**Kick-off: small three-jaw air gripper**

We sell to robot integrators through dealers. They keep asking for a compact gripper that centres round parts in assembly and machine-loading cells. It should grip from outside or from inside, so each jaw needs driven force both ways. We plan 3,000 a year. Dealers expect a list price near €320, so works cost should stay under €90.

**Performance**
- Stroke: 8 mm on diameter, all jaws moving together.
- Force per jaw at 0.5 MPa, measured 30 mm beyond the jaws: 82 N opening and 74 N closing.
- Workpiece: 1.5 kg held by friction, with a margin of four against slipping.
- Rate: 60 cycles a minute.
- Supply: filtered air, 0.1 to 0.6 MPa, from the customer's valve and throttles.
- Surroundings: indoors, −10 to 60 °C.

**Room and mass**
- Body within 58 mm diameter.
- No more than 50 mm from the mounting face to the finger seats.
- Nothing outside a 72 mm circle with the jaws open and no fingers fitted.
- No more than 270 g without fingers, because it rides on small robot arms.

**What it must fit**
- Customers' plates: three M4 screws equally spaced on a 44 mm circle, fitted from the front or from behind. The plates have a 34 mm spigot, up to 2 mm high, and a 3 mm dowel on the screw circle, 30° from a screw.
- Customers' fingers: a seat 8 h9 wide, two M4 screws 11 mm apart, and a 2 H9 cross key between them, 2 mm deep.
- Air fittings: M5 with a flat gasket.
- Up to two of the solid-state switches that dealers stock. They respond to a magnet and slide into a groove 6.6 mm wide behind a 4.8 mm mouth.

Dealers do simple repairs, so the seals must be replaceable with hand tools.

---

**What the brief loads**

At 0.6 MPa the opening force rises to 82 × 6/5 = 98 N a jaw, acting 30 mm beyond the finger seat. The workpiece needs 1.5 × 9.81 × 4 = 59 N of friction from 3 × 74 = 222 N of grip.

**Numbered decisions**

1. **One piston drives all three jaws.** Three radial pistons could make the force: 82 N at 0.5 MPa needs only a 14.5 mm bore before friction. But they would not centre the part without a linkage between them. Bell cranks would synchronise the jaws, but add three levers and three pivots. I choose a central wedge cam: one piece moves every jaw, both ways.

2. **The bore is 32 mm.** It gives 804 mm² × 0.5 MPa = 402 N of push, and 363 N of pull after the rod's area. A 28 mm bore gives 308 N, about a quarter less, and misses the forces. A 36 mm bore with the same steps for cap and circlip puts the circlip groove at 19.85 mm radius. The customers' bolt holes begin at 19.75 mm.

3. **The wedge lies at 40° to the axis.**
   - Stroke: 5.2 mm of piston travel gives 5.2 × tan 40° = 4.36 mm. Play at the hooks takes 0.13 mm and leaves 4.23 mm a jaw.
   - Force: with 18 N of seal drag and friction of 0.12, the wedge gives (402 − 18) / 3 / tan 46.8° = 120 N. Guide friction and the jaw's tipping take about a third of that.
   - A 45° wedge gives 16% less and misses the rating. A 30° wedge needs 2.3 mm more travel in both cylinder and cam pocket. That brings the length to about 49 mm and uses up nearly all the room allowed.

4. **The jaws slide directly in the body.** Ball or roller guides would run more freely, but add parts and ground tracks that the €90 aim cannot easily carry. At 0.6 MPa the finger tips the jaw with 98 N × 40.5 mm = 4.0 N m. Fully open, about 16 mm of flange remains in its slot, so the finger alone would load each end with 4.0 N m / 16 mm = 250 N. The cam's forward push relieves the inner end and adds to the outer one. Hardened C45 jaws run greased on hard-anodised aluminium. The 7.97 mm neck guides sideways with 0.09 mm of play as cut. The flange has 0.2 mm at its sides, so it does not compete. A jaw's neck is 20 mm long; at 24 mm the jaw's corners would pass the 72 mm circle when open.

5. **Each jaw hooks onto the cam.** A rib on each cam arm runs in a slanted T-slot in the jaw. Its outer face opens the jaw and its underside pulls two hooks to close it. At 0.6 MPa the pull is 436 N, or 145 N an arm and 145 / sin 40° = 226 N square to the slope. Taking only 3 mm of engaged length, the rib's 1.7 mm thick lip bends at about 94 MPa; C45 yields above 300 MPa even unhardened. Notches, fatigue and the jaw's hooks, which thin toward the toe where the cam pulls them when open, have yet to be worked out. The hook play is 0.1 mm because no grinding wheel reaches under the hooks. Air keeps one flank in contact.

6. **Cam and rod are one piece; the piston is separate.** The 27 mm cam head cannot pass the 10 mm rod hole, and neither can the piston. The cam therefore enters from the front and the piston from the rear, and an M5 button-head screw joins them. A 2.5 mm land in front of the rod seal takes side load. One jaw's unbalanced share is 161 / tan 40° = 192 N, or 7.7 MPa on the land before the overhang adds to it. The resulting edge pressure must be calculated, and the land lengthened if it is too high.

7. **The body is 6061-T6, from a grooved extrusion.** In steel the body alone would weigh more than 350 g, and it would shield the magnet from the switches. Milling four lipped grooves in every body costs time that one extrusion die saves. At 3,000 a year this is the main choice made for the price. The groove floors leave 4.3 mm of wall to the bore.

8. **A circlip holds the rear cap.** At 0.6 MPa the cap pushes with 513 N. The groove shoulder is 0.85 mm deep and carries about 5.5 MPa, where 6061-T6 yields at about 240 MPa. Cap screws would need room between the bore and the mounting holes. The circlip also comes out with circlip pliers.

9. **Air reaches the piston at both stops.** Bosses hold the rims 0.5 mm off the cap and 0.4 mm off the dividing wall. Each M5 port feeds its chamber through a 1.5 mm airway beyond the seal's travel. At 50 mm/s the piston takes 40 cm³/s, about 23 m/s in the airway.

**Making**

| Piece | Process | What it asks of the shape |
|---|---|---|
| Body | sawn extrusion, turned, milled, hard anodised | switch grooves run full length; the cylinder opens to the rear |
| Jaw, C45 | milled, hardened, guides ground, plated | plain guide faces; slanted slot open at its ends |
| Wedge cam, C45 | turned, milled on a tilted indexer, hardened, ground, nickel plated | a relief beside the head for the rod's grinding wheel |
| Piston, rear cap, 6061-T6 | turned, anodised | round features only |
| Cover, 1.5 mm stainless 304 | laser-cut, countersunk | flat; notches with room for a cut edge |

Bought parts: four nitrile O-rings, which suit the temperature range; a split rubber-bonded magnet ring; the circlip; the piston bolt; three M2 cover screws.

**Assembly and service**

1. Grease the body and fit the rod seal from the rear.
2. Slide in the jaws and leave them 6.1 mm outside their shut position.
3. Enter the cam from the front. Its arms pass the jaw necks, its ribs land on the hooks, and pushing it home draws the jaws in.
4. Fit magnet, seal and gasket to the piston. Insert it from the rear, hold the cam home and tighten the bolt to 3 N m with threadlocker. The jaws stop the cam from turning.
5. Fit the cap with its seal, then the circlip.
6. Fit the cover and its three screws.

For service, the circlip comes out first, with the air already vented. A plain cap would then offer no hold, and air at the rear port, 86 N at only 0.1 MPa, could shoot it at the repairer. The cap therefore has a blind M4 hole in its middle, with 2.8 mm of thread and a 0.9 mm floor, and a screw held in pliers draws it out. Should the seal stick with 100 N, half the thread's area, π × 4 × 2.6 / 2 = 16 mm², carries it at about 6 MPa. Once the piston's bolt is undone and the cover is off, the cam comes out forwards. The piston is then pushed out rearward through the rod hole, which gives access to its seal and the rod seal. There is no wiring inside. Switch cables and air tubes lead rearward outside the body.

**Check against the brief**

| Target | Verdict |
|---|---|
| 8 mm on diameter | met unloaded, 8.46 mm; to be tested under load |
| 82 N opening, 74 N closing | to be tested; estimates with the jaws open are 82 and 76 N |
| 1.5 kg, margin of four | met only with finger friction of 0.27 or more and the rated grip; steel fingers at 0.2 carry 1.1 kg, so they need a lining that grips better |
| 60 cycles a minute | two strokes take 0.21 s at 50 mm/s; wear to be tested |
| 0.1 to 0.6 MPa | to be tested, also with the check valve fitted, which must still open at 0.1 MPa; the weaker stroke has 73 N at 0.1 MPa against an estimated 18 N of drag |
| −10 to 60 °C | to be tested; grease and seals are chosen for it |
| Body within 58 mm | met, 52 mm |
| Length within 50 mm | met, 44 mm |
| 72 mm circle, open | met, 65 mm |
| 270 g | met, about 240 g |
| Plates, fingers, fittings, switches | met for fit: M4 on 44 mm, 34 H9 recess, 3 H9 dowel hole at 30°; 7.97 mm neck (8 h9 starts at 7.964), M4 at 11 mm, 2 H9 slot; M5 ports; 6.6 mm grooves with 4.8 mm mouths. The circlip lies just 2 mm deep, so its groove may only be toleranced deeper for a 2 mm spigot; switching by the magnet to be tested |
| Seals replaceable with hand tools | met with circlip pliers, an M4 screw and pliers, a 3 mm hex key, a cross-head screwdriver and a seal pick |
| €90 works cost | not costed; served by the extrusion, plain guides and circlip, but needs prices for every piece at 3,000 a year |

Trade-offs still open:
- The opening force has no margin, and both ratings hold only while the guides are greased. At a friction of 0.15 the closing force falls to an estimated 69 N, a miss. A 35° wedge would give 19% more before guide friction, at a length of about 46 mm.
- The jaw slots have no wipers, so dust can enter. Machine-loading cells may call for them; the buyer must say how dirty these are.
- Guide play of 0.09 mm lets an unloaded finger rock by about 0.2 mm either way at the grip point when open. How closely parts are centred has to be measured, and the buyer asked for a limit.
- The wall between a bolt recess and a switch groove thins to about 0.4 mm over the front 9 mm. It holds no air pressure, but is too easily broken through in milling. Narrowing the recess from 8 to 7.5 mm still admits the 7 mm screw head and leaves about 0.65 mm.

The grip is lost with the air, and that I don't accept, since it can drop 1.5 kg on someone. The instructions therefore call for a pilot-operated double check valve in the customer's air lines, close to the ports and vented by hand before the circlip comes out; how long the seals then hold the grip has to be tested. The valve belongs to the customer's lines, so it is not among the gripper's parts.

design.py (build123d, millimetres) builds the pieces and their assembly, and ends with product, the parts list, where each made piece names the folder of its shop programs. Its other words: bodies: what moves as one, the first standing still; joins: how the copies of a body hold; joints: a tree, each at 0 in the pose drawn; flexible: thin and springy; stops: copies that meet at the end of a range; couples: gears, screws, belts and cables; order: each copy with the way it comes from, and how far; show: about six seconds of the product at work; stands: false if it is held, hung or bolted down; mounted: what a wall, door or bench holds; part_of: the larger machine; yearly: how many are made in a year; spec: the ratings, loads, sizes and flows of such a product; aside: pushed off its place meanwhile; drives: what moves each axis; tools: tool points with their payload.

FILE: design.py
"""Three-jaw pneumatic centring gripper: 32 mm bore, double acting, 8 mm stroke on diameter."""
import math

from build123d import *


# Heights (_Z) run along the axis from the rear face, with the jaws shut. Angles run round it from the lower jaw.
JAW_ANGLES = (0, 120, 240)
BOLT_ANGLES = (60, 180, 300)
JAW_STROKE = 4  # rated, under load
WEDGE_ANGLE = 40  # between the ribs and the axis
PISTON_STROKE = 5.2  # takes up the play of hooks, guides and rod, then moves the jaws through their stroke
EDGE = 0.3  # lead-in chamfers and broken edges
SEAL_LEAD, SEAL_LEAD_DROP = 1.4, 0.5  # 20 degree lead-in that a seal passes

# Body
BODY_D, BODY_L = 52, 41
NOSE_D, NOSE_ANGLE = 46, 30  # flat of the front face, and the chamfer round it
NOSE_Z = BODY_L - (BODY_D - NOSE_D) / 2 * math.tan(math.radians(NOSE_ANGLE))
REAR_CHAMFER = 0.5
SWITCH_SPREAD = 20.5  # a switch groove to either side of two bolt recesses
SWITCH_ANGLES = [angle + side * SWITCH_SPREAD for angle in BOLT_ANGLES[:2] for side in (-1, 1)]
SWITCH_W, SWITCH_MOUTH = 6.6, 4.8
SWITCH_FLOOR_R, SWITCH_LIP_R = 20.3, 24.1
SWITCH_FILLET, SWITCH_EDGE = 0.4, 0.25  # of the section; chamfer of the front mouth
BOLT_CIRCLE, BOLT_HOLE = 44, 4.5  # for M4 cap screws, ISO 273 medium
RECESS_W, RECESS_Z = 8, 32
MOUNT_THREAD, MOUNT_DEPTH, MOUNT_DRILLED = 4, 8, 10.5  # M4 from behind
DOWEL_D, DOWEL_DEPTH, DOWEL_ANGLE = 3, 3, 270  # 3 H9 for an ISO 2338 pin
DOWEL_DRILL, DOWEL_DRILLED = 2.8, 3.8

# Cylinder
REGISTER_D, REGISTER_Z = 34, 3.9  # 34 H9 locating recess; the seals pass it and its ring groove without touching
SEAT_D, SEAT_Z = REGISTER_D - 2 * SEAL_LEAD_DROP, 8.2  # for the cap's seal; the piston's seal passes it and its airway likewise
RING_Z, RING_GROOVE_D, RING_GROOVE_W = 2, 35.7, 1.6  # groove's diameter and width to DIN 472
BORE_D, WALL_Z = 32, 22
ROD_HOLE, ROD_PLAY = 10, 0.08  # the hole is H7; anodising and plating take 0.045 of the play
ROD_GROOVE_Z, ROD_GROOVE_D, ROD_GROOVE_W = 22.9, 13.2, 2.3
ROD_LAND = 2.5  # bears the cam's side load, in front of the seal
POCKET_Z, POCKET_D = ROD_GROOVE_Z + ROD_GROOVE_W + ROD_LAND + EDGE, 13
LOBE_R, LOBE_FILLET = 15, 3.2  # a lobe of the pocket for each arm of the cam

# Ports: M5 x 0.8 with a flat seat for the fitting's gasket
PORT_THREAD, PORT_DEPTH, PORT_DRILLED = 5, 6, 7.3  # depths
PORT_SEAT_D, PORT_SEAT_R, PORT_CHAMFER, PORT_BLEND = 10, 25.3, 0.5, 0.5
AIRWAY_D, AIRWAY_END_R = 1.5, 14  # from each port's floor into its chamber
OPEN_AIRWAY_Z, SHUT_AIRWAY_Z = 8, 22.2  # beyond the piston seal's travel
PORTS = {"open": (320, 7.5, OPEN_AIRWAY_Z), "shut": (280, 23.5, SHUT_AIRWAY_Z)}  # angle, height, airway

# Jaws and their T-slots
JAW_R, JAW_Z = 7.5, 30.5  # inner end of the neck, floor of the slot
JAW_L, JAW_H = 20, 13.5
NECK_W = 7.97  # ground to +-0.005; plated, it lies within the finger's 8 h9
FLANGE_W, FLANGE_H = 14, 6  # of the slot
GUIDE_PLAY, FLANGE_SIDE_PLAY = 0.09, 0.2  # slots milled to +-0.02 leave 0.03 to 0.09 once anodised and plated
SLOT_W, SHOULDER_H = NECK_W + GUIDE_PLAY, FLANGE_H - GUIDE_PLAY / 2
TEE_END_R, TEE_END_FILLET = 1.2, 6  # run-out of the flange's slot
CHANNEL_Z = JAW_Z - 0.5  # floor of the channel that holds grease under each jaw
SLOT_LEAD_R = 10  # the slots' edges lead the cam's arms in as far as this
TOE_L, TOE_TAPER = 2.5, 0.8  # the flange runs on under the cover, where its hooks lie open to the front
GREASE_AT, GREASE_W, GREASE_DEPTH, GREASE_INSET = (3.5, 11.5), 2, 0.3, 2  # pockets that carry grease under the slot's lips
JAW_CORNER, JAW_EDGE, JAW_ROOT = 0.4, 0.2, 0.2  # chamfer of the outer end, of the long edges; radius under the neck
KEY_W, KEY_DEPTH = 2.02, 2  # cross slot that locates the finger, 2 H9 once plated
FINGER_THREAD, FINGER_PITCH = 4, 11
FINGER_DEPTH, FINGER_DRILLED = 8, 9.2
HOOK_FROM, HOOK_TO, HOOK_FLOOR = 0.4, 2.2, 4  # square to the slope, from the jaw's origin
HOOK_MOUTH, HOOK_W = 4, 8
HOOK_PLAY = 0.1  # no wheel reaches under the hooks, so the play is wider than a ground fit's
JAW_TRAVEL = PISTON_STROKE * math.tan(math.radians(WEDGE_ANGLE)) - HOOK_PLAY / math.cos(math.radians(WEDGE_ANGLE))  # without load

# Cam
CAM_Z, CAM_H, CAM_D, CAM_CHAMFER = POCKET_Z + 0.3, 5.7, 27, 0.5
ARM_W, ARM_FILLET, WEB_W = 7.6, 6.5, 3.4  # the body's slots clock the arms to the hooks
ARM_LEAD, ARM_TAPER = 2.2, 0.6  # the tips narrow to enter the jaws
JAW_PARK = CAM_D / 2 + HOOK_PLAY - JAW_R  # so far out (+-0.5), the necks let the arms pass and the hooks lie under the ribs
TRACK_RELIEF = 0.3  # under the hooks
TRACK_FLOOR, RIB_UNDERSIDE, RIB_TOP = HOOK_FROM - TRACK_RELIEF, HOOK_TO, HOOK_FLOOR - HOOK_PLAY  # shut, the rib bears on the hooks
ROD_D = ROD_HOLE - ROD_PLAY
ROD_RELIEF_D, ROD_RELIEF_W = 9.6, 1  # for the grinding wheel
ROD_THREAD, ROD_DEPTH, ROD_DRILLED = 5, 9, 11

# Piston
PISTON_Z, PISTON_D = 8.3, 31.8
PISTON_L = WALL_Z - PISTON_Z - PISTON_STROKE
PISTON_RIM_L, PISTON_BOSS_D = 8.1, 16
SEAL_GROOVE_AT, SEAL_GROOVE_D, SEAL_GROOVE_W = 1.1, 28.55, 2.6  # the seal hugs the floor
MAGNET_GROOVE_AT, MAGNET_GROOVE_W = 4.6, 2.6
PILOT_DEPTH = 2.5  # the rod's end stands in the piston
ROD_L = CAM_Z - (PISTON_Z + PISTON_L - PILOT_DEPTH)
GASKET_SEAT_D, GASKET_SEAT_DEPTH = 7.7, 0.8
PISTON_HOLE, HEAD_BORE_D, HEAD_BORE_DEPTH = 5.3, 10, 3  # for an M5 button head screw

# Cap
CAP_PLAY = 0.1
CAP_D, CAP_RIM_L, CAP_BOSS_D = SEAT_D - CAP_PLAY, 4.3, 16
CAP_COLLAR_D, CAP_COLLAR_L = REGISTER_D - CAP_PLAY, 0.3  # bears on the ring; its cone stops in the body's lead-in
CAP_GROOVE_AT, CAP_GROOVE_D, CAP_GROOVE_W = 1.6, 30.6, 1.9
PULL_THREAD, PULL_DEPTH, PULL_DRILLED = 4, 2.8, 3.9  # blind, for a screw that draws the cap out

# Cover
COVER_SEAT_D, COVER_PLAY = 28.2, 0.4
COVER_T = 1.5
COVER_Z = BODY_L - COVER_T
NOTCH_W, NOTCH_R, NOTCH_FILLET = 8.5, 7.1, 0.3  # room round the jaws for a laser-cut edge
SCREW_CIRCLE, SCREW_HOLE, SCREW_SINK_D = 19, 2.7, 4.7
SCREW_DEPTH, SCREW_DRILLED = 4.4, 5.4

# Bought parts
SCREW_THREAD, SCREW_L, SCREW_HEAD_D, SCREW_RIM = 2, 5, 4, 0.2  # JIS B 1111 countersunk, cross recess
CROSS_L, CROSS_W, CROSS_DEPTH = 2.4, 0.55, 1.2
SCREW_Z = BODY_L - (SCREW_SINK_D - SCREW_HEAD_D) / 2 + SCREW_RIM
SCREW_TURNS = (50, 75, 55)
BOLT_L, BOLT_HEAD_D, BOLT_HEAD_H, BOLT_KEY, BOLT_KEY_DEPTH = 10, 9.5, 2.75, 3, 1.6  # ISO 7380 M5
BOLT_RIM, BOLT_FLAT_D, BOLT_DOME_R = 0.4, 3.8, 5.3
RING_T, RING_B, RING_LUG, RING_HOLE, RING_GAP = 1.5, 3.3, 5.4, 2.5, 6.6  # DIN 472 34 x 1.5
MAGNET_D, MAGNET_BORE, MAGNET_T, MAGNET_SPLIT = 31.4, 25.5, 2.5, 0.5  # split, so that it opens over the piston's rim
PISTON_SEAL, ROD_SEAL, CAP_SEAL, GASKET = (28.5, 2), (9.8, 1.9), (30.5, 1.5), (5.5, 1)  # bore and cord
CAP_Z = RING_Z + RING_T
CAP_L = PISTON_Z - CAP_Z

PITCH = {2: 0.4, 4: 0.7, 5: 0.8}  # ISO metric coarse
THREAD_CHAMFER = 0.2
DRILL_POINT = 140
ON_FLOOR = (Align.CENTER, Align.CENTER, Align.MIN)
OUTWARD = (Align.MIN, Align.CENTER)


def polar(radius, angle):
    return radius * math.cos(math.radians(angle)), radius * math.sin(math.radians(angle))


def around(radius, angles, z=0):
    """Places round the axis, each with its x pointing outward."""
    return [Rot(0, 0, angle) * Pos(radius, 0, z) for angle in angles]


def port_plane(angle, z):
    """On a port's seat, z outward."""
    return Plane(origin=(*polar(PORT_SEAT_R, angle), z), x_dir=(0, 0, 1), z_dir=(*polar(1, angle), 0))


def slope_plane(x, z):
    """The wedge's slope through a point: x down and outward along it, z toward the jaw."""
    sin, cos = math.sin(math.radians(WEDGE_ANGLE)), math.cos(math.radians(WEDGE_ANGLE))
    return Plane(origin=(x, 0, z), x_dir=(sin, 0, -cos), z_dir=(cos, 0, sin))


def blind_hole(d, depth, drill, drilled, point=DRILL_POINT, lead=THREAD_CHAMFER):
    """The room of a tapped or reamed hole below z = 0: chamfer, full size, drilled run-out and point."""
    tip = drilled + drill / 2 / math.tan(math.radians(point / 2))
    with BuildPart() as hole:
        with BuildSketch(Plane.XZ):
            Polygon((0, 0), (0, -tip), (drill / 2, -drilled), (drill / 2, -depth), (d / 2, -depth), (d / 2, -lead), (d / 2 + lead, 0), align=None)
        revolve(axis=Axis.Z)
    return hole.part


def tapped_hole(d, depth, drilled, **form):
    return blind_hole(d, depth, d - PITCH[d], drilled, **form)


def port_seat():
    """The room of a spot face above z = 0, its wall blended into its floor."""
    with BuildPart() as seat:
        Cylinder(PORT_SEAT_D / 2, PORT_SEAT_D, align=ON_FLOOR)
        fillet(seat.edges().sort_by(Axis.Z)[0], PORT_BLEND)
    return seat.part


def groove_mouth():
    """The room of a switch groove's chamfer, with the front face at z = 0: on that face, then down the nose along walls and lips."""
    crease = math.sqrt(NOSE_D ** 2 - SWITCH_W ** 2) / 2
    stretches = ((0, SWITCH_FLOOR_R, SWITCH_LIP_R, SWITCH_W), (NOSE_ANGLE, SWITCH_FLOOR_R, SWITCH_LIP_R, SWITCH_W), (NOSE_ANGLE, crease, crease + SWITCH_W, SWITCH_MOUTH))
    with BuildPart() as mouth:
        for slope, start, end, width in stretches:
            cos = math.cos(math.radians(slope))
            with BuildSketch(Plane(Pos(crease, 0) * Rot(0, slope, 0)).offset(SWITCH_EDGE)):
                with Locations((((start + end) / 2 - crease) / cos, 0)):
                    Rectangle((end - start) / cos + 4 * SWITCH_EDGE, width + 4 * SWITCH_EDGE)
            extrude(amount=-3 * SWITCH_EDGE, taper=45)
    return mouth.part


def body_section():
    """The extruded profile: a round with four lipped switch grooves."""
    with BuildSketch() as section:
        Circle(BODY_D / 2)
        with Locations(around(SWITCH_FLOOR_R, SWITCH_ANGLES)):
            Rectangle(SWITCH_LIP_R - SWITCH_FLOOR_R, SWITCH_W, align=OUTWARD, mode=Mode.SUBTRACT)
            Rectangle(BODY_D / 2, SWITCH_MOUTH, align=OUTWARD, mode=Mode.SUBTRACT)
        fillet(section.vertices().filter_by(lambda corner: abs(corner.Y) > SWITCH_FILLET), SWITCH_FILLET)
    return section.sketch


def make_body():
    section = body_section()
    mount_hole = tapped_hole(MOUNT_THREAD, MOUNT_DEPTH, MOUNT_DRILLED)
    dowel_hole = blind_hole(DOWEL_D, DOWEL_DEPTH, DOWEL_DRILL, DOWEL_DRILLED, lead=EDGE)
    screw_hole = tapped_hole(SCREW_THREAD, SCREW_DEPTH, SCREW_DRILLED)
    port_hole = tapped_hole(PORT_THREAD, PORT_DEPTH, PORT_DRILLED, point=180, lead=PORT_CHAMFER)
    seat, mouth = port_seat(), groove_mouth()
    with BuildPart() as body:
        extrude(section, amount=BODY_L)

        # Chamfers of both rims
        with BuildSketch(Plane.XZ):
            Polygon((NOSE_D / 2, BODY_L), (BODY_D - NOSE_D / 2, 2 * NOSE_Z - BODY_L), (BODY_D - NOSE_D / 2, BODY_L), align=None)
            Polygon((BODY_D / 2 - REAR_CHAMFER, 0), (BODY_D / 2 + REAR_CHAMFER, 0), (BODY_D / 2 + REAR_CHAMFER, 2 * REAR_CHAMFER), align=None)
        revolve(axis=Axis.Z, mode=Mode.SUBTRACT)

        # Chamfers of the switch grooves' front mouths
        with Locations(around(0, SWITCH_ANGLES, BODY_L)):
            add(mouth, mode=Mode.SUBTRACT)

        # Locating recess, cap seat, bore, rod hole, cam pocket and cover seat, with the grooves of ring and rod seal
        with BuildSketch(Plane.XZ):
            Polygon((0, 0), (REGISTER_D / 2 + EDGE, 0), (REGISTER_D / 2, 2 * EDGE), (REGISTER_D / 2, REGISTER_Z),
                    (SEAT_D / 2, REGISTER_Z + SEAL_LEAD), (SEAT_D / 2, SEAT_Z), (BORE_D / 2, SEAT_Z + SEAL_LEAD), (BORE_D / 2, WALL_Z),
                    (ROD_HOLE / 2 + EDGE, WALL_Z), (ROD_HOLE / 2, WALL_Z + EDGE), (ROD_HOLE / 2, POCKET_Z - EDGE),
                    (ROD_HOLE / 2 + EDGE, POCKET_Z), (POCKET_D / 2, POCKET_Z), (POCKET_D / 2, COVER_Z - EDGE),
                    (POCKET_D / 2 + EDGE, COVER_Z), (COVER_SEAT_D / 2, COVER_Z), (COVER_SEAT_D / 2, BODY_L), (0, BODY_L), align=None)
            with Locations((0, RING_Z)):
                Rectangle(RING_GROOVE_D / 2, RING_GROOVE_W, align=Align.MIN)
            with Locations((0, ROD_GROOVE_Z)):
                Rectangle(ROD_GROOVE_D / 2, ROD_GROOVE_W, align=Align.MIN)
        revolve(axis=Axis.Z, mode=Mode.SUBTRACT)

        # T-slots with their grease channels, and the pocket's lobes under them
        with BuildSketch(Plane.XY.offset(CHANNEL_Z)):
            with Locations(around(0, JAW_ANGLES)):
                Rectangle(BODY_D, SLOT_W, align=OUTWARD)
        extrude(amount=BODY_L - CHANNEL_Z, mode=Mode.SUBTRACT)
        with BuildSketch(Plane.XY.offset(JAW_Z)):
            with Locations(around(TEE_END_R, JAW_ANGLES)):
                RectangleRounded(BODY_D, FLANGE_W, TEE_END_FILLET, align=OUTWARD)
        extrude(amount=FLANGE_H, mode=Mode.SUBTRACT)
        for angle in JAW_ANGLES:
            with BuildSketch(Plane.YZ.rotated((0, 0, angle))):
                with Locations((0, JAW_Z + FLANGE_H - EDGE)):
                    Trapezoid(SLOT_W + 4 * EDGE, 3 * EDGE, 45, align=(Align.CENTER, Align.MIN))  # clears the jaw's root radius
            extrude(amount=BODY_D, mode=Mode.SUBTRACT)
            with BuildSketch(Plane.YZ.rotated((0, 0, angle))):
                with Locations([(side * SLOT_W / 2, COVER_Z) for side in (-1, 1)]):
                    RegularPolygon(EDGE, 4)  # lead-in for the cam's arm
            extrude(amount=SLOT_LEAD_R, mode=Mode.SUBTRACT)
        with BuildSketch(Plane.XY.offset(POCKET_Z)):
            with Locations(around(0, JAW_ANGLES)):
                RectangleRounded(LOBE_R, SLOT_W, LOBE_FILLET, align=OUTWARD)
        extrude(amount=JAW_Z - POCKET_Z, mode=Mode.SUBTRACT)

        # Bolt recesses and their through holes
        with BuildSketch(Plane.XY.offset(RECESS_Z)):
            with Locations(around((BOLT_CIRCLE - RECESS_W) / 2, BOLT_ANGLES)):
                SlotOverall(2 * RECESS_W, RECESS_W, align=OUTWARD)
        extrude(amount=BODY_L - RECESS_Z, mode=Mode.SUBTRACT)
        with Locations(around(BOLT_CIRCLE / 2, BOLT_ANGLES, RECESS_Z)):
            CounterSinkHole(BOLT_HOLE / 2, BOLT_HOLE / 2 + EDGE, RECESS_Z, 90)
        with Locations(around(BOLT_CIRCLE / 2, BOLT_ANGLES)):
            Cone(BOLT_HOLE / 2 + EDGE, BOLT_HOLE / 2, EDGE, align=ON_FLOOR, mode=Mode.SUBTRACT)

        # Tapped holes and dowel hole of the rear face
        with Locations([place * Rot(180, 0, 0) for place in around(BOLT_CIRCLE / 2, JAW_ANGLES)]):
            add(mount_hole, mode=Mode.SUBTRACT)
        with Locations(Pos(*polar(BOLT_CIRCLE / 2, DOWEL_ANGLE)) * Rot(180, 0, 0)):
            add(dowel_hole, mode=Mode.SUBTRACT)

        # Holes of the cover screws
        with Locations(around(SCREW_CIRCLE / 2, BOLT_ANGLES, COVER_Z)):
            add(screw_hole, mode=Mode.SUBTRACT)

        # Ports and airways
        for angle, z, airway_z in PORTS.values():
            with Locations(port_plane(angle, z)):
                add(seat, mode=Mode.SUBTRACT)
                add(port_hole, mode=Mode.SUBTRACT)
            with BuildSketch(port_plane(angle, airway_z)):
                Circle(AIRWAY_D / 2)
            extrude(amount=AIRWAY_END_R - PORT_SEAT_R, mode=Mode.SUBTRACT)
    return body.part


def jaw_outline(width, start=0, lead=EDGE, taper=EDGE):
    """Corners of the neck or the flange from above, anticlockwise; the inner end's chamfers lead it into its slot."""
    half = width / 2
    side = [(start, taper - half), (start + lead, -half), (JAW_L - JAW_CORNER, -half), (JAW_L, JAW_CORNER - half)]
    return side + [(x, -y) for x, y in reversed(side)]


def flange_outline():
    return jaw_outline(FLANGE_W - FLANGE_SIDE_PLAY, -TOE_L, TOE_L, TOE_TAPER)


def make_jaw():
    """Origin: on the slot's floor, under the middle of the neck's inner end; x points outward."""
    finger_hole = tapped_hole(FINGER_THREAD, FINGER_DEPTH, FINGER_DRILLED)
    slope = slope_plane(0, 0)
    with BuildPart() as jaw:
        # Flange
        with BuildSketch(Plane.XY.offset(GUIDE_PLAY / 2)):
            Polygon(*flange_outline(), align=None)
        extrude(amount=FLANGE_H - GUIDE_PLAY)
        levels = jaw.edges().group_by(Axis.Z)
        chamfer(levels[0] + levels[-1].filter_by(lambda edge: edge.center().X < JAW_L / 2), JAW_EDGE)
        with BuildSketch(Plane.XZ):
            with Locations((JAW_L, SHOULDER_H)):
                RegularPolygon(JAW_CORNER, 4)
        extrude(amount=FLANGE_W, both=True, mode=Mode.SUBTRACT)

        # Grease pockets
        with BuildSketch(Plane.XY.offset(SHOULDER_H)):
            with Locations([(x, side * FLANGE_W / 2) for x in GREASE_AT for side in (-1, 1)]):
                SlotOverall(2 * GREASE_INSET, GREASE_W, rotation=90)
        extrude(amount=-GREASE_DEPTH, mode=Mode.SUBTRACT)

        # Neck, with the finger's key slot
        with BuildSketch(Plane.XY.offset(JAW_H)):
            Polygon(*jaw_outline(NECK_W), align=None)
        extrude(amount=FLANGE_H / 2 - JAW_H)
        with Locations((JAW_L / 2, 0, JAW_H)):
            Box(KEY_W, FLANGE_W, 2 * KEY_DEPTH, mode=Mode.SUBTRACT)
        chamfer(jaw.edges().group_by(Axis.Z)[-1], JAW_EDGE)
        with BuildSketch(Plane.YZ.offset(EDGE)):
            with Locations((0, SHOULDER_H)):
                Rectangle(NECK_W + 2 * JAW_ROOT, JAW_ROOT, align=(Align.CENTER, Align.MIN))
            with Locations([(side * (NECK_W / 2 + JAW_ROOT), SHOULDER_H + JAW_ROOT) for side in (-1, 1)]):
                Circle(JAW_ROOT, mode=Mode.SUBTRACT)
        extrude(amount=JAW_L - EDGE - JAW_CORNER)

        # The finger's screw holes
        with Locations((JAW_L / 2, 0, JAW_H)):
            with GridLocations(FINGER_PITCH, 0, 2, 1):
                add(finger_hole, mode=Mode.SUBTRACT)

        # Slanted T-slot, whose two hooks reach under the cam's rib
        for width, start, end in ((HOOK_W, -TOE_L, HOOK_FROM), (HOOK_MOUTH, HOOK_FROM, HOOK_TO), (HOOK_W, HOOK_TO, HOOK_FLOOR)):
            with BuildSketch(slope.offset(start)):
                Rectangle(JAW_L, width)
            extrude(amount=end - start, mode=Mode.SUBTRACT)
    return jaw.part


def cam_outline():
    """The cam's three arms from above."""
    side = [(0, -ARM_W / 2), (CAM_D / 2 - ARM_LEAD, -ARM_W / 2), (CAM_D / 2, ARM_TAPER - ARM_W / 2)]
    with BuildSketch() as outline:
        with Locations(around(0, JAW_ANGLES)):
            Polygon(*side, (CAM_D, 0), *[(x, -y) for x, y in reversed(side)], align=None)
        fillet(outline.vertices().sort_by_distance((0, 0, 0))[:len(JAW_ANGLES)], ARM_FILLET)
        Circle(CAM_D / 2, mode=Mode.INTERSECT)
    return outline.sketch


def make_cam():
    """Origin: on the axis, where the rod meets the head."""
    outline = cam_outline()
    bolt_hole = tapped_hole(ROD_THREAD, ROD_DEPTH, ROD_DRILLED)
    with BuildPart() as cam:
        extrude(outline, amount=CAM_H)

        # Chamfer under the tips, which leads them past the jaws' necks
        with BuildSketch(Plane.XZ):
            with Locations((CAM_D / 2 + CAM_CHAMFER, 0)):
                RegularPolygon(2 * CAM_CHAMFER, 4)
        revolve(axis=Axis.Z, mode=Mode.SUBTRACT)

        # On each arm, the rib's outer face and the two tracks under it
        for turn in around(0, JAW_ANGLES):
            slope = Plane(turn * slope_plane(JAW_R, JAW_Z - CAM_Z).location)
            with BuildSketch(slope.offset(RIB_TOP)):
                Rectangle(CAM_D, FLANGE_W)
            extrude(amount=CAM_H, mode=Mode.SUBTRACT)
            with BuildSketch(slope.offset(TRACK_FLOOR)):
                with GridLocations(0, WEB_W + ARM_W, 1, 2):
                    Rectangle(CAM_D, ARM_W)
            extrude(amount=RIB_UNDERSIDE - TRACK_FLOOR, mode=Mode.SUBTRACT)

        # Piston rod, tapped for the piston bolt
        with BuildSketch(Plane.XZ):
            Polygon((0, 0), (0, -ROD_L), (ROD_D / 2 - EDGE, -ROD_L), (ROD_D / 2, 2 * EDGE - ROD_L), (ROD_D / 2, -ROD_RELIEF_W),
                    (ROD_RELIEF_D / 2, -ROD_RELIEF_W), (ROD_RELIEF_D / 2, 0), align=None)
        revolve(axis=Axis.Z)
        with Locations(Pos(0, 0, -ROD_L) * Rot(180, 0, 0)):
            add(bolt_hole, mode=Mode.SUBTRACT)
    return cam.part


def make_piston():
    """Origin: middle of the rear face."""
    with BuildPart() as piston:
        Cylinder(PISTON_D / 2, PISTON_RIM_L, align=ON_FLOOR)
        chamfer(piston.edges().filter_by(GeomType.CIRCLE), EDGE)
        Cylinder(PISTON_BOSS_D / 2, PISTON_L, align=ON_FLOOR)

        # Grooves of seal and magnet; the bolt's counterbore, the gasket's seat and the rod's pilot
        pilot_z = PISTON_L - PILOT_DEPTH
        with BuildSketch(Plane.XZ):
            with Locations((SEAL_GROOVE_D / 2, SEAL_GROOVE_AT)):
                Rectangle(PISTON_D / 2, SEAL_GROOVE_W, align=Align.MIN)
            with Locations((MAGNET_BORE / 2, MAGNET_GROOVE_AT)):
                Rectangle(PISTON_D / 2, MAGNET_GROOVE_W, align=Align.MIN)
            Polygon((0, 0), (HEAD_BORE_D / 2 + EDGE, 0), (HEAD_BORE_D / 2, EDGE), (HEAD_BORE_D / 2, HEAD_BORE_DEPTH),
                    (PISTON_HOLE / 2, HEAD_BORE_DEPTH), (PISTON_HOLE / 2, pilot_z - GASKET_SEAT_DEPTH),
                    (GASKET_SEAT_D / 2, pilot_z - GASKET_SEAT_DEPTH), (GASKET_SEAT_D / 2, pilot_z), (ROD_HOLE / 2, pilot_z),
                    (ROD_HOLE / 2, PISTON_L - EDGE), (ROD_HOLE / 2 + EDGE, PISTON_L), (0, PISTON_L), align=None)
        revolve(axis=Axis.Z, mode=Mode.SUBTRACT)
    return piston.part


def make_cap():
    """Origin: middle of the outer face. The boss is the piston's rear stop."""
    pull_hole = tapped_hole(PULL_THREAD, PULL_DEPTH, PULL_DRILLED, point=180)
    with BuildPart() as cap:
        Cylinder(CAP_D / 2, CAP_RIM_L, align=ON_FLOOR)
        chamfer(cap.edges().sort_by(Axis.Z)[-1], EDGE)
        Cylinder(CAP_COLLAR_D / 2, CAP_COLLAR_L, align=ON_FLOOR)
        with Locations((0, 0, CAP_COLLAR_L)):
            Cone(CAP_COLLAR_D / 2, CAP_D / 2, SEAL_LEAD, align=ON_FLOOR)
        Cylinder(CAP_BOSS_D / 2, CAP_L, align=ON_FLOOR)
        with BuildSketch(Plane.XZ):
            with Locations((CAP_GROOVE_D / 2, CAP_GROOVE_AT)):
                Rectangle(CAP_D / 2, CAP_GROOVE_W, align=Align.MIN)
        revolve(axis=Axis.Z, mode=Mode.SUBTRACT)
        with Locations(Pos(0, 0, 0) * Rot(180, 0, 0)):
            add(pull_hole, mode=Mode.SUBTRACT)
    return cap.part


def cover_outline():
    """A disc with a notch for each jaw."""
    with BuildSketch() as outline:
        Circle((COVER_SEAT_D - COVER_PLAY) / 2)
        with Locations(around(NOTCH_R, JAW_ANGLES)):
            Rectangle(COVER_SEAT_D, NOTCH_W, align=OUTWARD, mode=Mode.SUBTRACT)
        fillet(outline.vertices(), NOTCH_FILLET)
    return outline.sketch


def make_cover():
    outline = cover_outline()
    with BuildPart() as cover:
        extrude(outline, amount=COVER_T)
        with Locations(around(SCREW_CIRCLE / 2, BOLT_ANGLES, COVER_T)):
            CounterSinkHole(SCREW_HOLE / 2, SCREW_SINK_D / 2, COVER_T, 90)
    return cover.part


def make_cover_screw():
    """Origin: middle of the head's top."""
    cone_end = SCREW_RIM + (SCREW_HEAD_D - SCREW_THREAD) / 2
    with BuildPart() as screw:
        with BuildSketch(Plane.XZ):
            Polygon((0, 0), (0, -SCREW_L), (SCREW_THREAD / 2, -SCREW_L), (SCREW_THREAD / 2, -cone_end), (SCREW_HEAD_D / 2, -SCREW_RIM), (SCREW_HEAD_D / 2, 0), align=None)
        revolve(axis=Axis.Z)
        chamfer(screw.edges().sort_by(Axis.Z)[0], THREAD_CHAMFER)
        for plane in (Plane.XZ, Plane.YZ):
            with BuildSketch(plane):
                Polygon((-CROSS_L / 2, 0), (-CROSS_W / 2, -CROSS_DEPTH), (CROSS_W / 2, -CROSS_DEPTH), (CROSS_L / 2, 0), align=None)
            extrude(amount=CROSS_W / 2, both=True, mode=Mode.SUBTRACT)
        with Locations((0, 0, -CROSS_DEPTH)):
            Cone(CROSS_W / 4, CROSS_L / 4, CROSS_DEPTH, align=ON_FLOOR, mode=Mode.SUBTRACT)
    return screw.part


def make_piston_bolt():
    with BuildPart() as bolt:
        with BuildSketch(Plane.XZ):
            with BuildLine():
                flats = Polyline((BOLT_FLAT_D / 2, BOLT_HEAD_H), (0, BOLT_HEAD_H), (0, 0), (BOLT_HEAD_D / 2, 0), (BOLT_HEAD_D / 2, BOLT_RIM))
                RadiusArc(flats @ 0, flats @ 1, BOLT_DOME_R)
            make_face()
        revolve(axis=Axis.Z)
        with Locations((0, 0, -BOLT_L)):
            Cylinder(ROD_THREAD / 2, BOLT_L, align=ON_FLOOR)
        chamfer(bolt.edges().sort_by(Axis.Z)[0], PITCH[ROD_THREAD] / 2)
        with BuildSketch(Plane.XY.offset(BOLT_HEAD_H)):
            RegularPolygon(BOLT_KEY / 2, 6, major_radius=False)
        extrude(amount=-BOLT_KEY_DEPTH, mode=Mode.SUBTRACT)
    return bolt.part


def make_retaining_ring():
    """As sprung into its groove, the gap at -y."""
    outer = RING_GROOVE_D / 2
    reach, across = outer - RING_LUG + RING_HOLE, RING_GAP / 2 + RING_HOLE
    turn = math.asin(across / reach)
    with BuildPart() as ring:
        with BuildSketch() as flat:
            Circle(outer + RING_B)
            with Locations((0, -0.2 * RING_B)):
                Circle(outer - 0.8 * RING_B, mode=Mode.SUBTRACT)  # the ring thins toward its lugs
            with Locations(Rot(0, 0, math.degrees(turn)) * Pos(-RING_GAP / 4, -outer)):
                Rectangle(2 * RING_HOLE + RING_GAP / 2, 2 * RING_LUG)
            mirror(about=Plane.YZ)
            Circle(outer, mode=Mode.INTERSECT)
            Rectangle(RING_GAP, 2 * outer, align=(Align.CENTER, Align.MAX), mode=Mode.SUBTRACT)
            fillet(flat.vertices(), 0.2 * RING_B)
            with Locations([(side * across, -reach * math.cos(turn)) for side in (-1, 1)]):
                Circle(RING_HOLE / 2, mode=Mode.SUBTRACT)  # for the pliers
        extrude(amount=RING_T)
    return ring.part


def make_magnet():
    with BuildPart() as magnet:
        with BuildSketch():
            Circle(MAGNET_D / 2)
            Circle(MAGNET_BORE / 2, mode=Mode.SUBTRACT)
            Rectangle(MAGNET_D, MAGNET_SPLIT, align=OUTWARD, mode=Mode.SUBTRACT)
        extrude(amount=MAGNET_T / 2, both=True)
    return magnet.part


def o_ring(bore, cord):
    with BuildPart() as ring:
        Torus((bore + cord) / 2, cord / 2)
    return ring.part


def make_piston_seal():
    return o_ring(*PISTON_SEAL)


def make_rod_seal():
    return o_ring(*ROD_SEAL)


def make_cap_seal():
    return o_ring(*CAP_SEAL)


def make_gasket():
    return o_ring(*GASKET)


AXIS_HEIGHT = JAW_R + JAW_L
POSE = Location((0, 0, AXIS_HEIGHT), (0, 90, 0))


def on_axis(z):
    return POSE * Pos(0, 0, z)


def point(radius, angle, z):
    return list((POSE * Pos(*polar(radius, angle), z)).position)


def direction(radial, angle, axial=0):
    return list(Vector(point(radial, angle, axial)) - POSE.position)


if __name__ == "__main__":
    jaw, cover_screw = make_jaw(), make_cover_screw()
    screw_places = [place * Rot(0, 0, turn) for place, turn in zip(around(SCREW_CIRCLE / 2, BOLT_ANGLES, SCREW_Z), SCREW_TURNS)]
    assembly = Compound(children=[
        on_axis(0) * make_body(),  # Body-1
        *[POSE * place * jaw for place in around(JAW_R, JAW_ANGLES, JAW_Z)],  # Jaw
        on_axis(COVER_Z) * make_cover(),  # Cover-1
        *[POSE * place * cover_screw for place in screw_places],  # Cover screw
        on_axis(CAM_Z) * make_cam(),  # Wedge cam-1
        on_axis(ROD_GROOVE_Z + ROD_GROOVE_W / 2) * make_rod_seal(),  # Rod seal-1
        on_axis(PISTON_Z) * make_piston(),  # Piston-1
        on_axis(PISTON_Z + SEAL_GROOVE_AT + SEAL_GROOVE_W / 2) * make_piston_seal(),  # Piston seal-1
        on_axis(PISTON_Z + MAGNET_GROOVE_AT + MAGNET_GROOVE_W / 2) * Rot(0, 0, BOLT_ANGLES[2]) * make_magnet(),  # Magnet-1
        on_axis(CAM_Z - ROD_L - GASKET_SEAT_DEPTH / 2) * make_gasket(),  # Piston gasket-1
        on_axis(PISTON_Z + HEAD_BORE_DEPTH) * Rot(180, 0, 0) * make_piston_bolt(),  # Piston bolt-1
        on_axis(CAP_Z) * make_cap(),  # Rear cap-1
        on_axis(CAP_Z + CAP_GROOVE_AT + CAP_GROOVE_W / 2) * make_cap_seal(),  # Cap seal-1
        on_axis(RING_Z) * make_retaining_ring(),  # Retaining ring-1
    ])

# Air is the only supply: 1 to 6 bar from an outside 5/2 valve. The rear port opens the jaws, the front port shuts them.
RATED_BAR, MOST_BAR = 5, 6
THRUST_PER_BAR = math.pi * BORE_D ** 2 / 4 / 10  # N
OPENING_FORCE = 82  # N a jaw, the rating at the rated pressure; closing, it is 74
GRIP_REACH = 30  # the rated grip point on the user's fingers, beyond the jaws
GRIP_Z = JAW_Z + JAW_H + GRIP_REACH
GREASE = "lithium soap grease with PTFE, NLGI 2, for NBR, -30 to 120 C"  # 0.5 g in all, on every sliding face and seal; the rated forces count on it
JAWS = list(enumerate(JAW_ANGLES, 1))
FRONT, REAR = [1, 0, 0], [-1, 0, 0]
SCREWS = [f"Cover screw-{n}" for n, _ in JAWS]


def nitrile_ring(size):
    return {"bought": "ORING {:g}x{:g}".format(*size), "material": "rubber NBR", "finish": "black rubber"}


product = {
    "name": "Three-jaw pneumatic parallel gripper, 32 mm bore",
    "yearly": 3000,
    "pieces": {
        "Body": {"folder": "body", "material": "aluminium 6061-T6", "finish": "satin aluminium"},
        "Jaw": {"folder": "jaw", "material": "steel C45", "finish": "#a9a2a1 satin steel"},
        "Wedge cam": {"folder": "wedge_cam", "material": "steel C45", "finish": "nickel steel"},
        "Piston": {"folder": "piston", "material": "aluminium 6061-T6", "finish": "aluminium"},
        "Rear cap": {"folder": "rear_cap", "material": "aluminium 6061-T6", "finish": "aluminium"},
        "Cover": {"folder": "cover", "material": "stainless steel 304", "finish": "#b4afae stainless steel"},
        "Cover screw": {"bought": "countersunk cross-recess screw JIS B 1111 M2 x 5 with locking patch", "material": "stainless steel 304", "finish": "stainless steel", "grams": 0.15,
                        "threads": [{"male": True, "d": SCREW_THREAD, "pitch": PITCH[SCREW_THREAD], "from": [0, 0, -CROSS_DEPTH], "to": [0, 0, -SCREW_L]}]},
        "Piston bolt": {"bought": f"ISO7380 M{ROD_THREAD}x{BOLT_L}", "material": "stainless steel 304", "finish": "stainless steel"},
        "Retaining ring": {"bought": "bore circlip DIN 472 34 x 1.5, groove 35.7 x 1.6", "material": "spring steel", "finish": "blackened spring steel", "grams": 3.1, "flexible": True},
        "Magnet": {"bought": f"split rubber-bonded ferrite magnet ring {MAGNET_D} x {MAGNET_BORE} x {MAGNET_T}",
                   "material": "rubber NBR", "finish": "black rubber", "grams": 2.4},  # ferrite powder in nitrile
        "Piston seal": nitrile_ring(PISTON_SEAL),
        "Rod seal": nitrile_ring(ROD_SEAL),
        "Cap seal": nitrile_ring(CAP_SEAL),
        "Piston gasket": nitrile_ring(GASKET),
    },
    "bodies": {
        "frame": ["Body-1"],
        "piston": ["Piston-1", "Wedge cam-1", "Piston bolt-1", "Piston seal-1", "Piston gasket-1", "Magnet-1"],
        **{f"jaw {n}": [f"Jaw-{n}"] for n, _ in JAWS},
    },
    "joins": [["Piston bolt-1", "Wedge cam-1", "glue"]],  # removable threadlocker in the thread
    "joints": [
        {"name": "piston", "type": "slide", "on": "frame", "moves": "piston", "at": point(0, 0, WALL_Z), "axis": FRONT, "range": [0, PISTON_STROKE]},
        *[{"name": f"jaw {n}", "type": "slide", "on": "frame", "moves": f"jaw {n}", "at": point(JAW_R + JAW_L / 2, angle, JAW_Z + FLANGE_H / 2),
           "axis": direction(1, angle), "range": [0, JAW_TRAVEL]} for n, angle in JAWS],
    ],
    # A wedge: the ratio is tan(WEDGE_ANGLE) once the hooks' play is taken up. This is its mean over the stroke
    "couples": [{"follows": f"jaw {n}", "drive": "piston", "ratio": JAW_TRAVEL / PISTON_STROKE, "between": [f"Jaw-{n}", "Wedge cam-1"]} for n, _ in JAWS],
    "stops": [
        {"joint": "piston", "at": 0, "between": ["Piston-1", "Rear cap-1"]},
        {"joint": "piston", "at": PISTON_STROKE, "between": ["Piston-1", "Body-1"]},
    ],
    # The ratings are those of the push; the rod takes a tenth off the pull
    "drives": [{"joint": "piston", "by": ["Body-1", "Piston-1"], "rated": round(RATED_BAR * THRUST_PER_BAR), "peak": round(MOST_BAR * THRUST_PER_BAR), "speed": 50, "brake": False}],
    # The work is held on the axis by the user's fingers on all three jaws
    "tools": [{"on": "Jaw-1", "at": point(0, 0, GRIP_Z), "payload_kg": 1.5}],
    "order": [
        {"put": ["Body-1"], "grease": GREASE},  # bore, rod hole and T-slots; the channels are filled
        {"put": ["Rod seal-1"], "from": REAR, "travel": 35, "grease": GREASE},
        *[{"put": [f"Jaw-{n}"], "from": direction(1, angle), "travel": 25, "grease": GREASE} for n, angle in JAWS],  # hooks and pockets are filled
        # The jaws lie loose at JAW_PARK. The arms pass their necks, the ribs land on the hooks, and pushing the cam home draws all three in
        {"put": ["Wedge cam-1"], "from": FRONT, "travel": 35, "grease": GREASE, "aside": {f"Jaw-{n}": direction(JAW_PARK, angle) for n, angle in JAWS}},
        {"group": "piston set", "steps": [
            {"put": ["Piston-1"]},
            {"put": ["Magnet-1"], "from": FRONT, "travel": 10},  # opened at its split, which faces away from the switch grooves
            {"put": ["Piston seal-1"], "from": REAR, "travel": 10, "grease": GREASE},
            {"put": ["Piston gasket-1"], "from": FRONT, "travel": 10}]},
        {"put": ["@piston set"], "from": REAR, "travel": 25},  # the cam is held home from the front
        {"put": ["Piston bolt-1"], "from": REAR, "travel": 30},  # 3 N m; the jaws hold the cam against turning
        {"group": "cap set", "steps": [
            {"put": ["Rear cap-1"]},
            {"put": ["Cap seal-1"], "from": FRONT, "travel": 10, "grease": GREASE}]},
        {"put": ["@cap set"], "from": REAR, "travel": 15},
        {"put": ["Retaining ring-1"], "from": REAR, "travel": 10},
        {"put": ["Cover-1"], "from": FRONT, "travel": 10},
        {"put": SCREWS, "from": FRONT, "travel": 12},
    ],
    "show": [
        {"move": {"piston": PISTON_STROKE}, "seconds": 1},
        {"move": {"piston": PISTON_STROKE / 2}, "seconds": 0.8},
        {"move": {"piston": PISTON_STROKE / 2}, "seconds": 0.8},
        {"move": {"piston": PISTON_STROKE}, "seconds": 0.8},
        {"move": {"piston": 0}, "seconds": 1},
        {"move": {"piston": PISTON_STROKE}, "seconds": 0.5},
        {"move": {"piston": 0}, "seconds": 0.5},
    ],
    "stands": False,
    "mounted": ["Body-1"],
    "part_of": "robot arm",
    "spec": {
        "grams": 237,
        "mates": [["Body-1", "M5"], ["Body-1", f"PCD {BOLT_CIRCLE}"], ["Jaw-1", "M4"]],
        "work": [{"drive": "piston", "by": "fluid", "out": f"jaw {n}", "travel": JAW_STROKE, "newtons": OPENING_FORCE, "rated": round(RATED_BAR * THRUST_PER_BAR)} for n, _ in JAWS],
        "loads": [{"in": "Body-1", "bar": MOST_BAR},
                  *[{"on": f"Jaw-{n}", "newtons": OPENING_FORCE * MOST_BAR / RATED_BAR, "way": direction(-1, angle), "at": point(JAW_R + JAW_L / 2, angle, GRIP_Z)} for n, angle in JAWS]],
        "flows": [{"of": "air", "bar": MOST_BAR, "in": point(PORT_SEAT_R - 1, angle, z), "out": point(BORE_D / 2 - 4, angle, chamber_z), "bore": AIRWAY_D}
                  for (angle, z, _), chamber_z in zip(PORTS.values(), (PISTON_Z - 0.5, WALL_Z - 0.5))],
    },
}
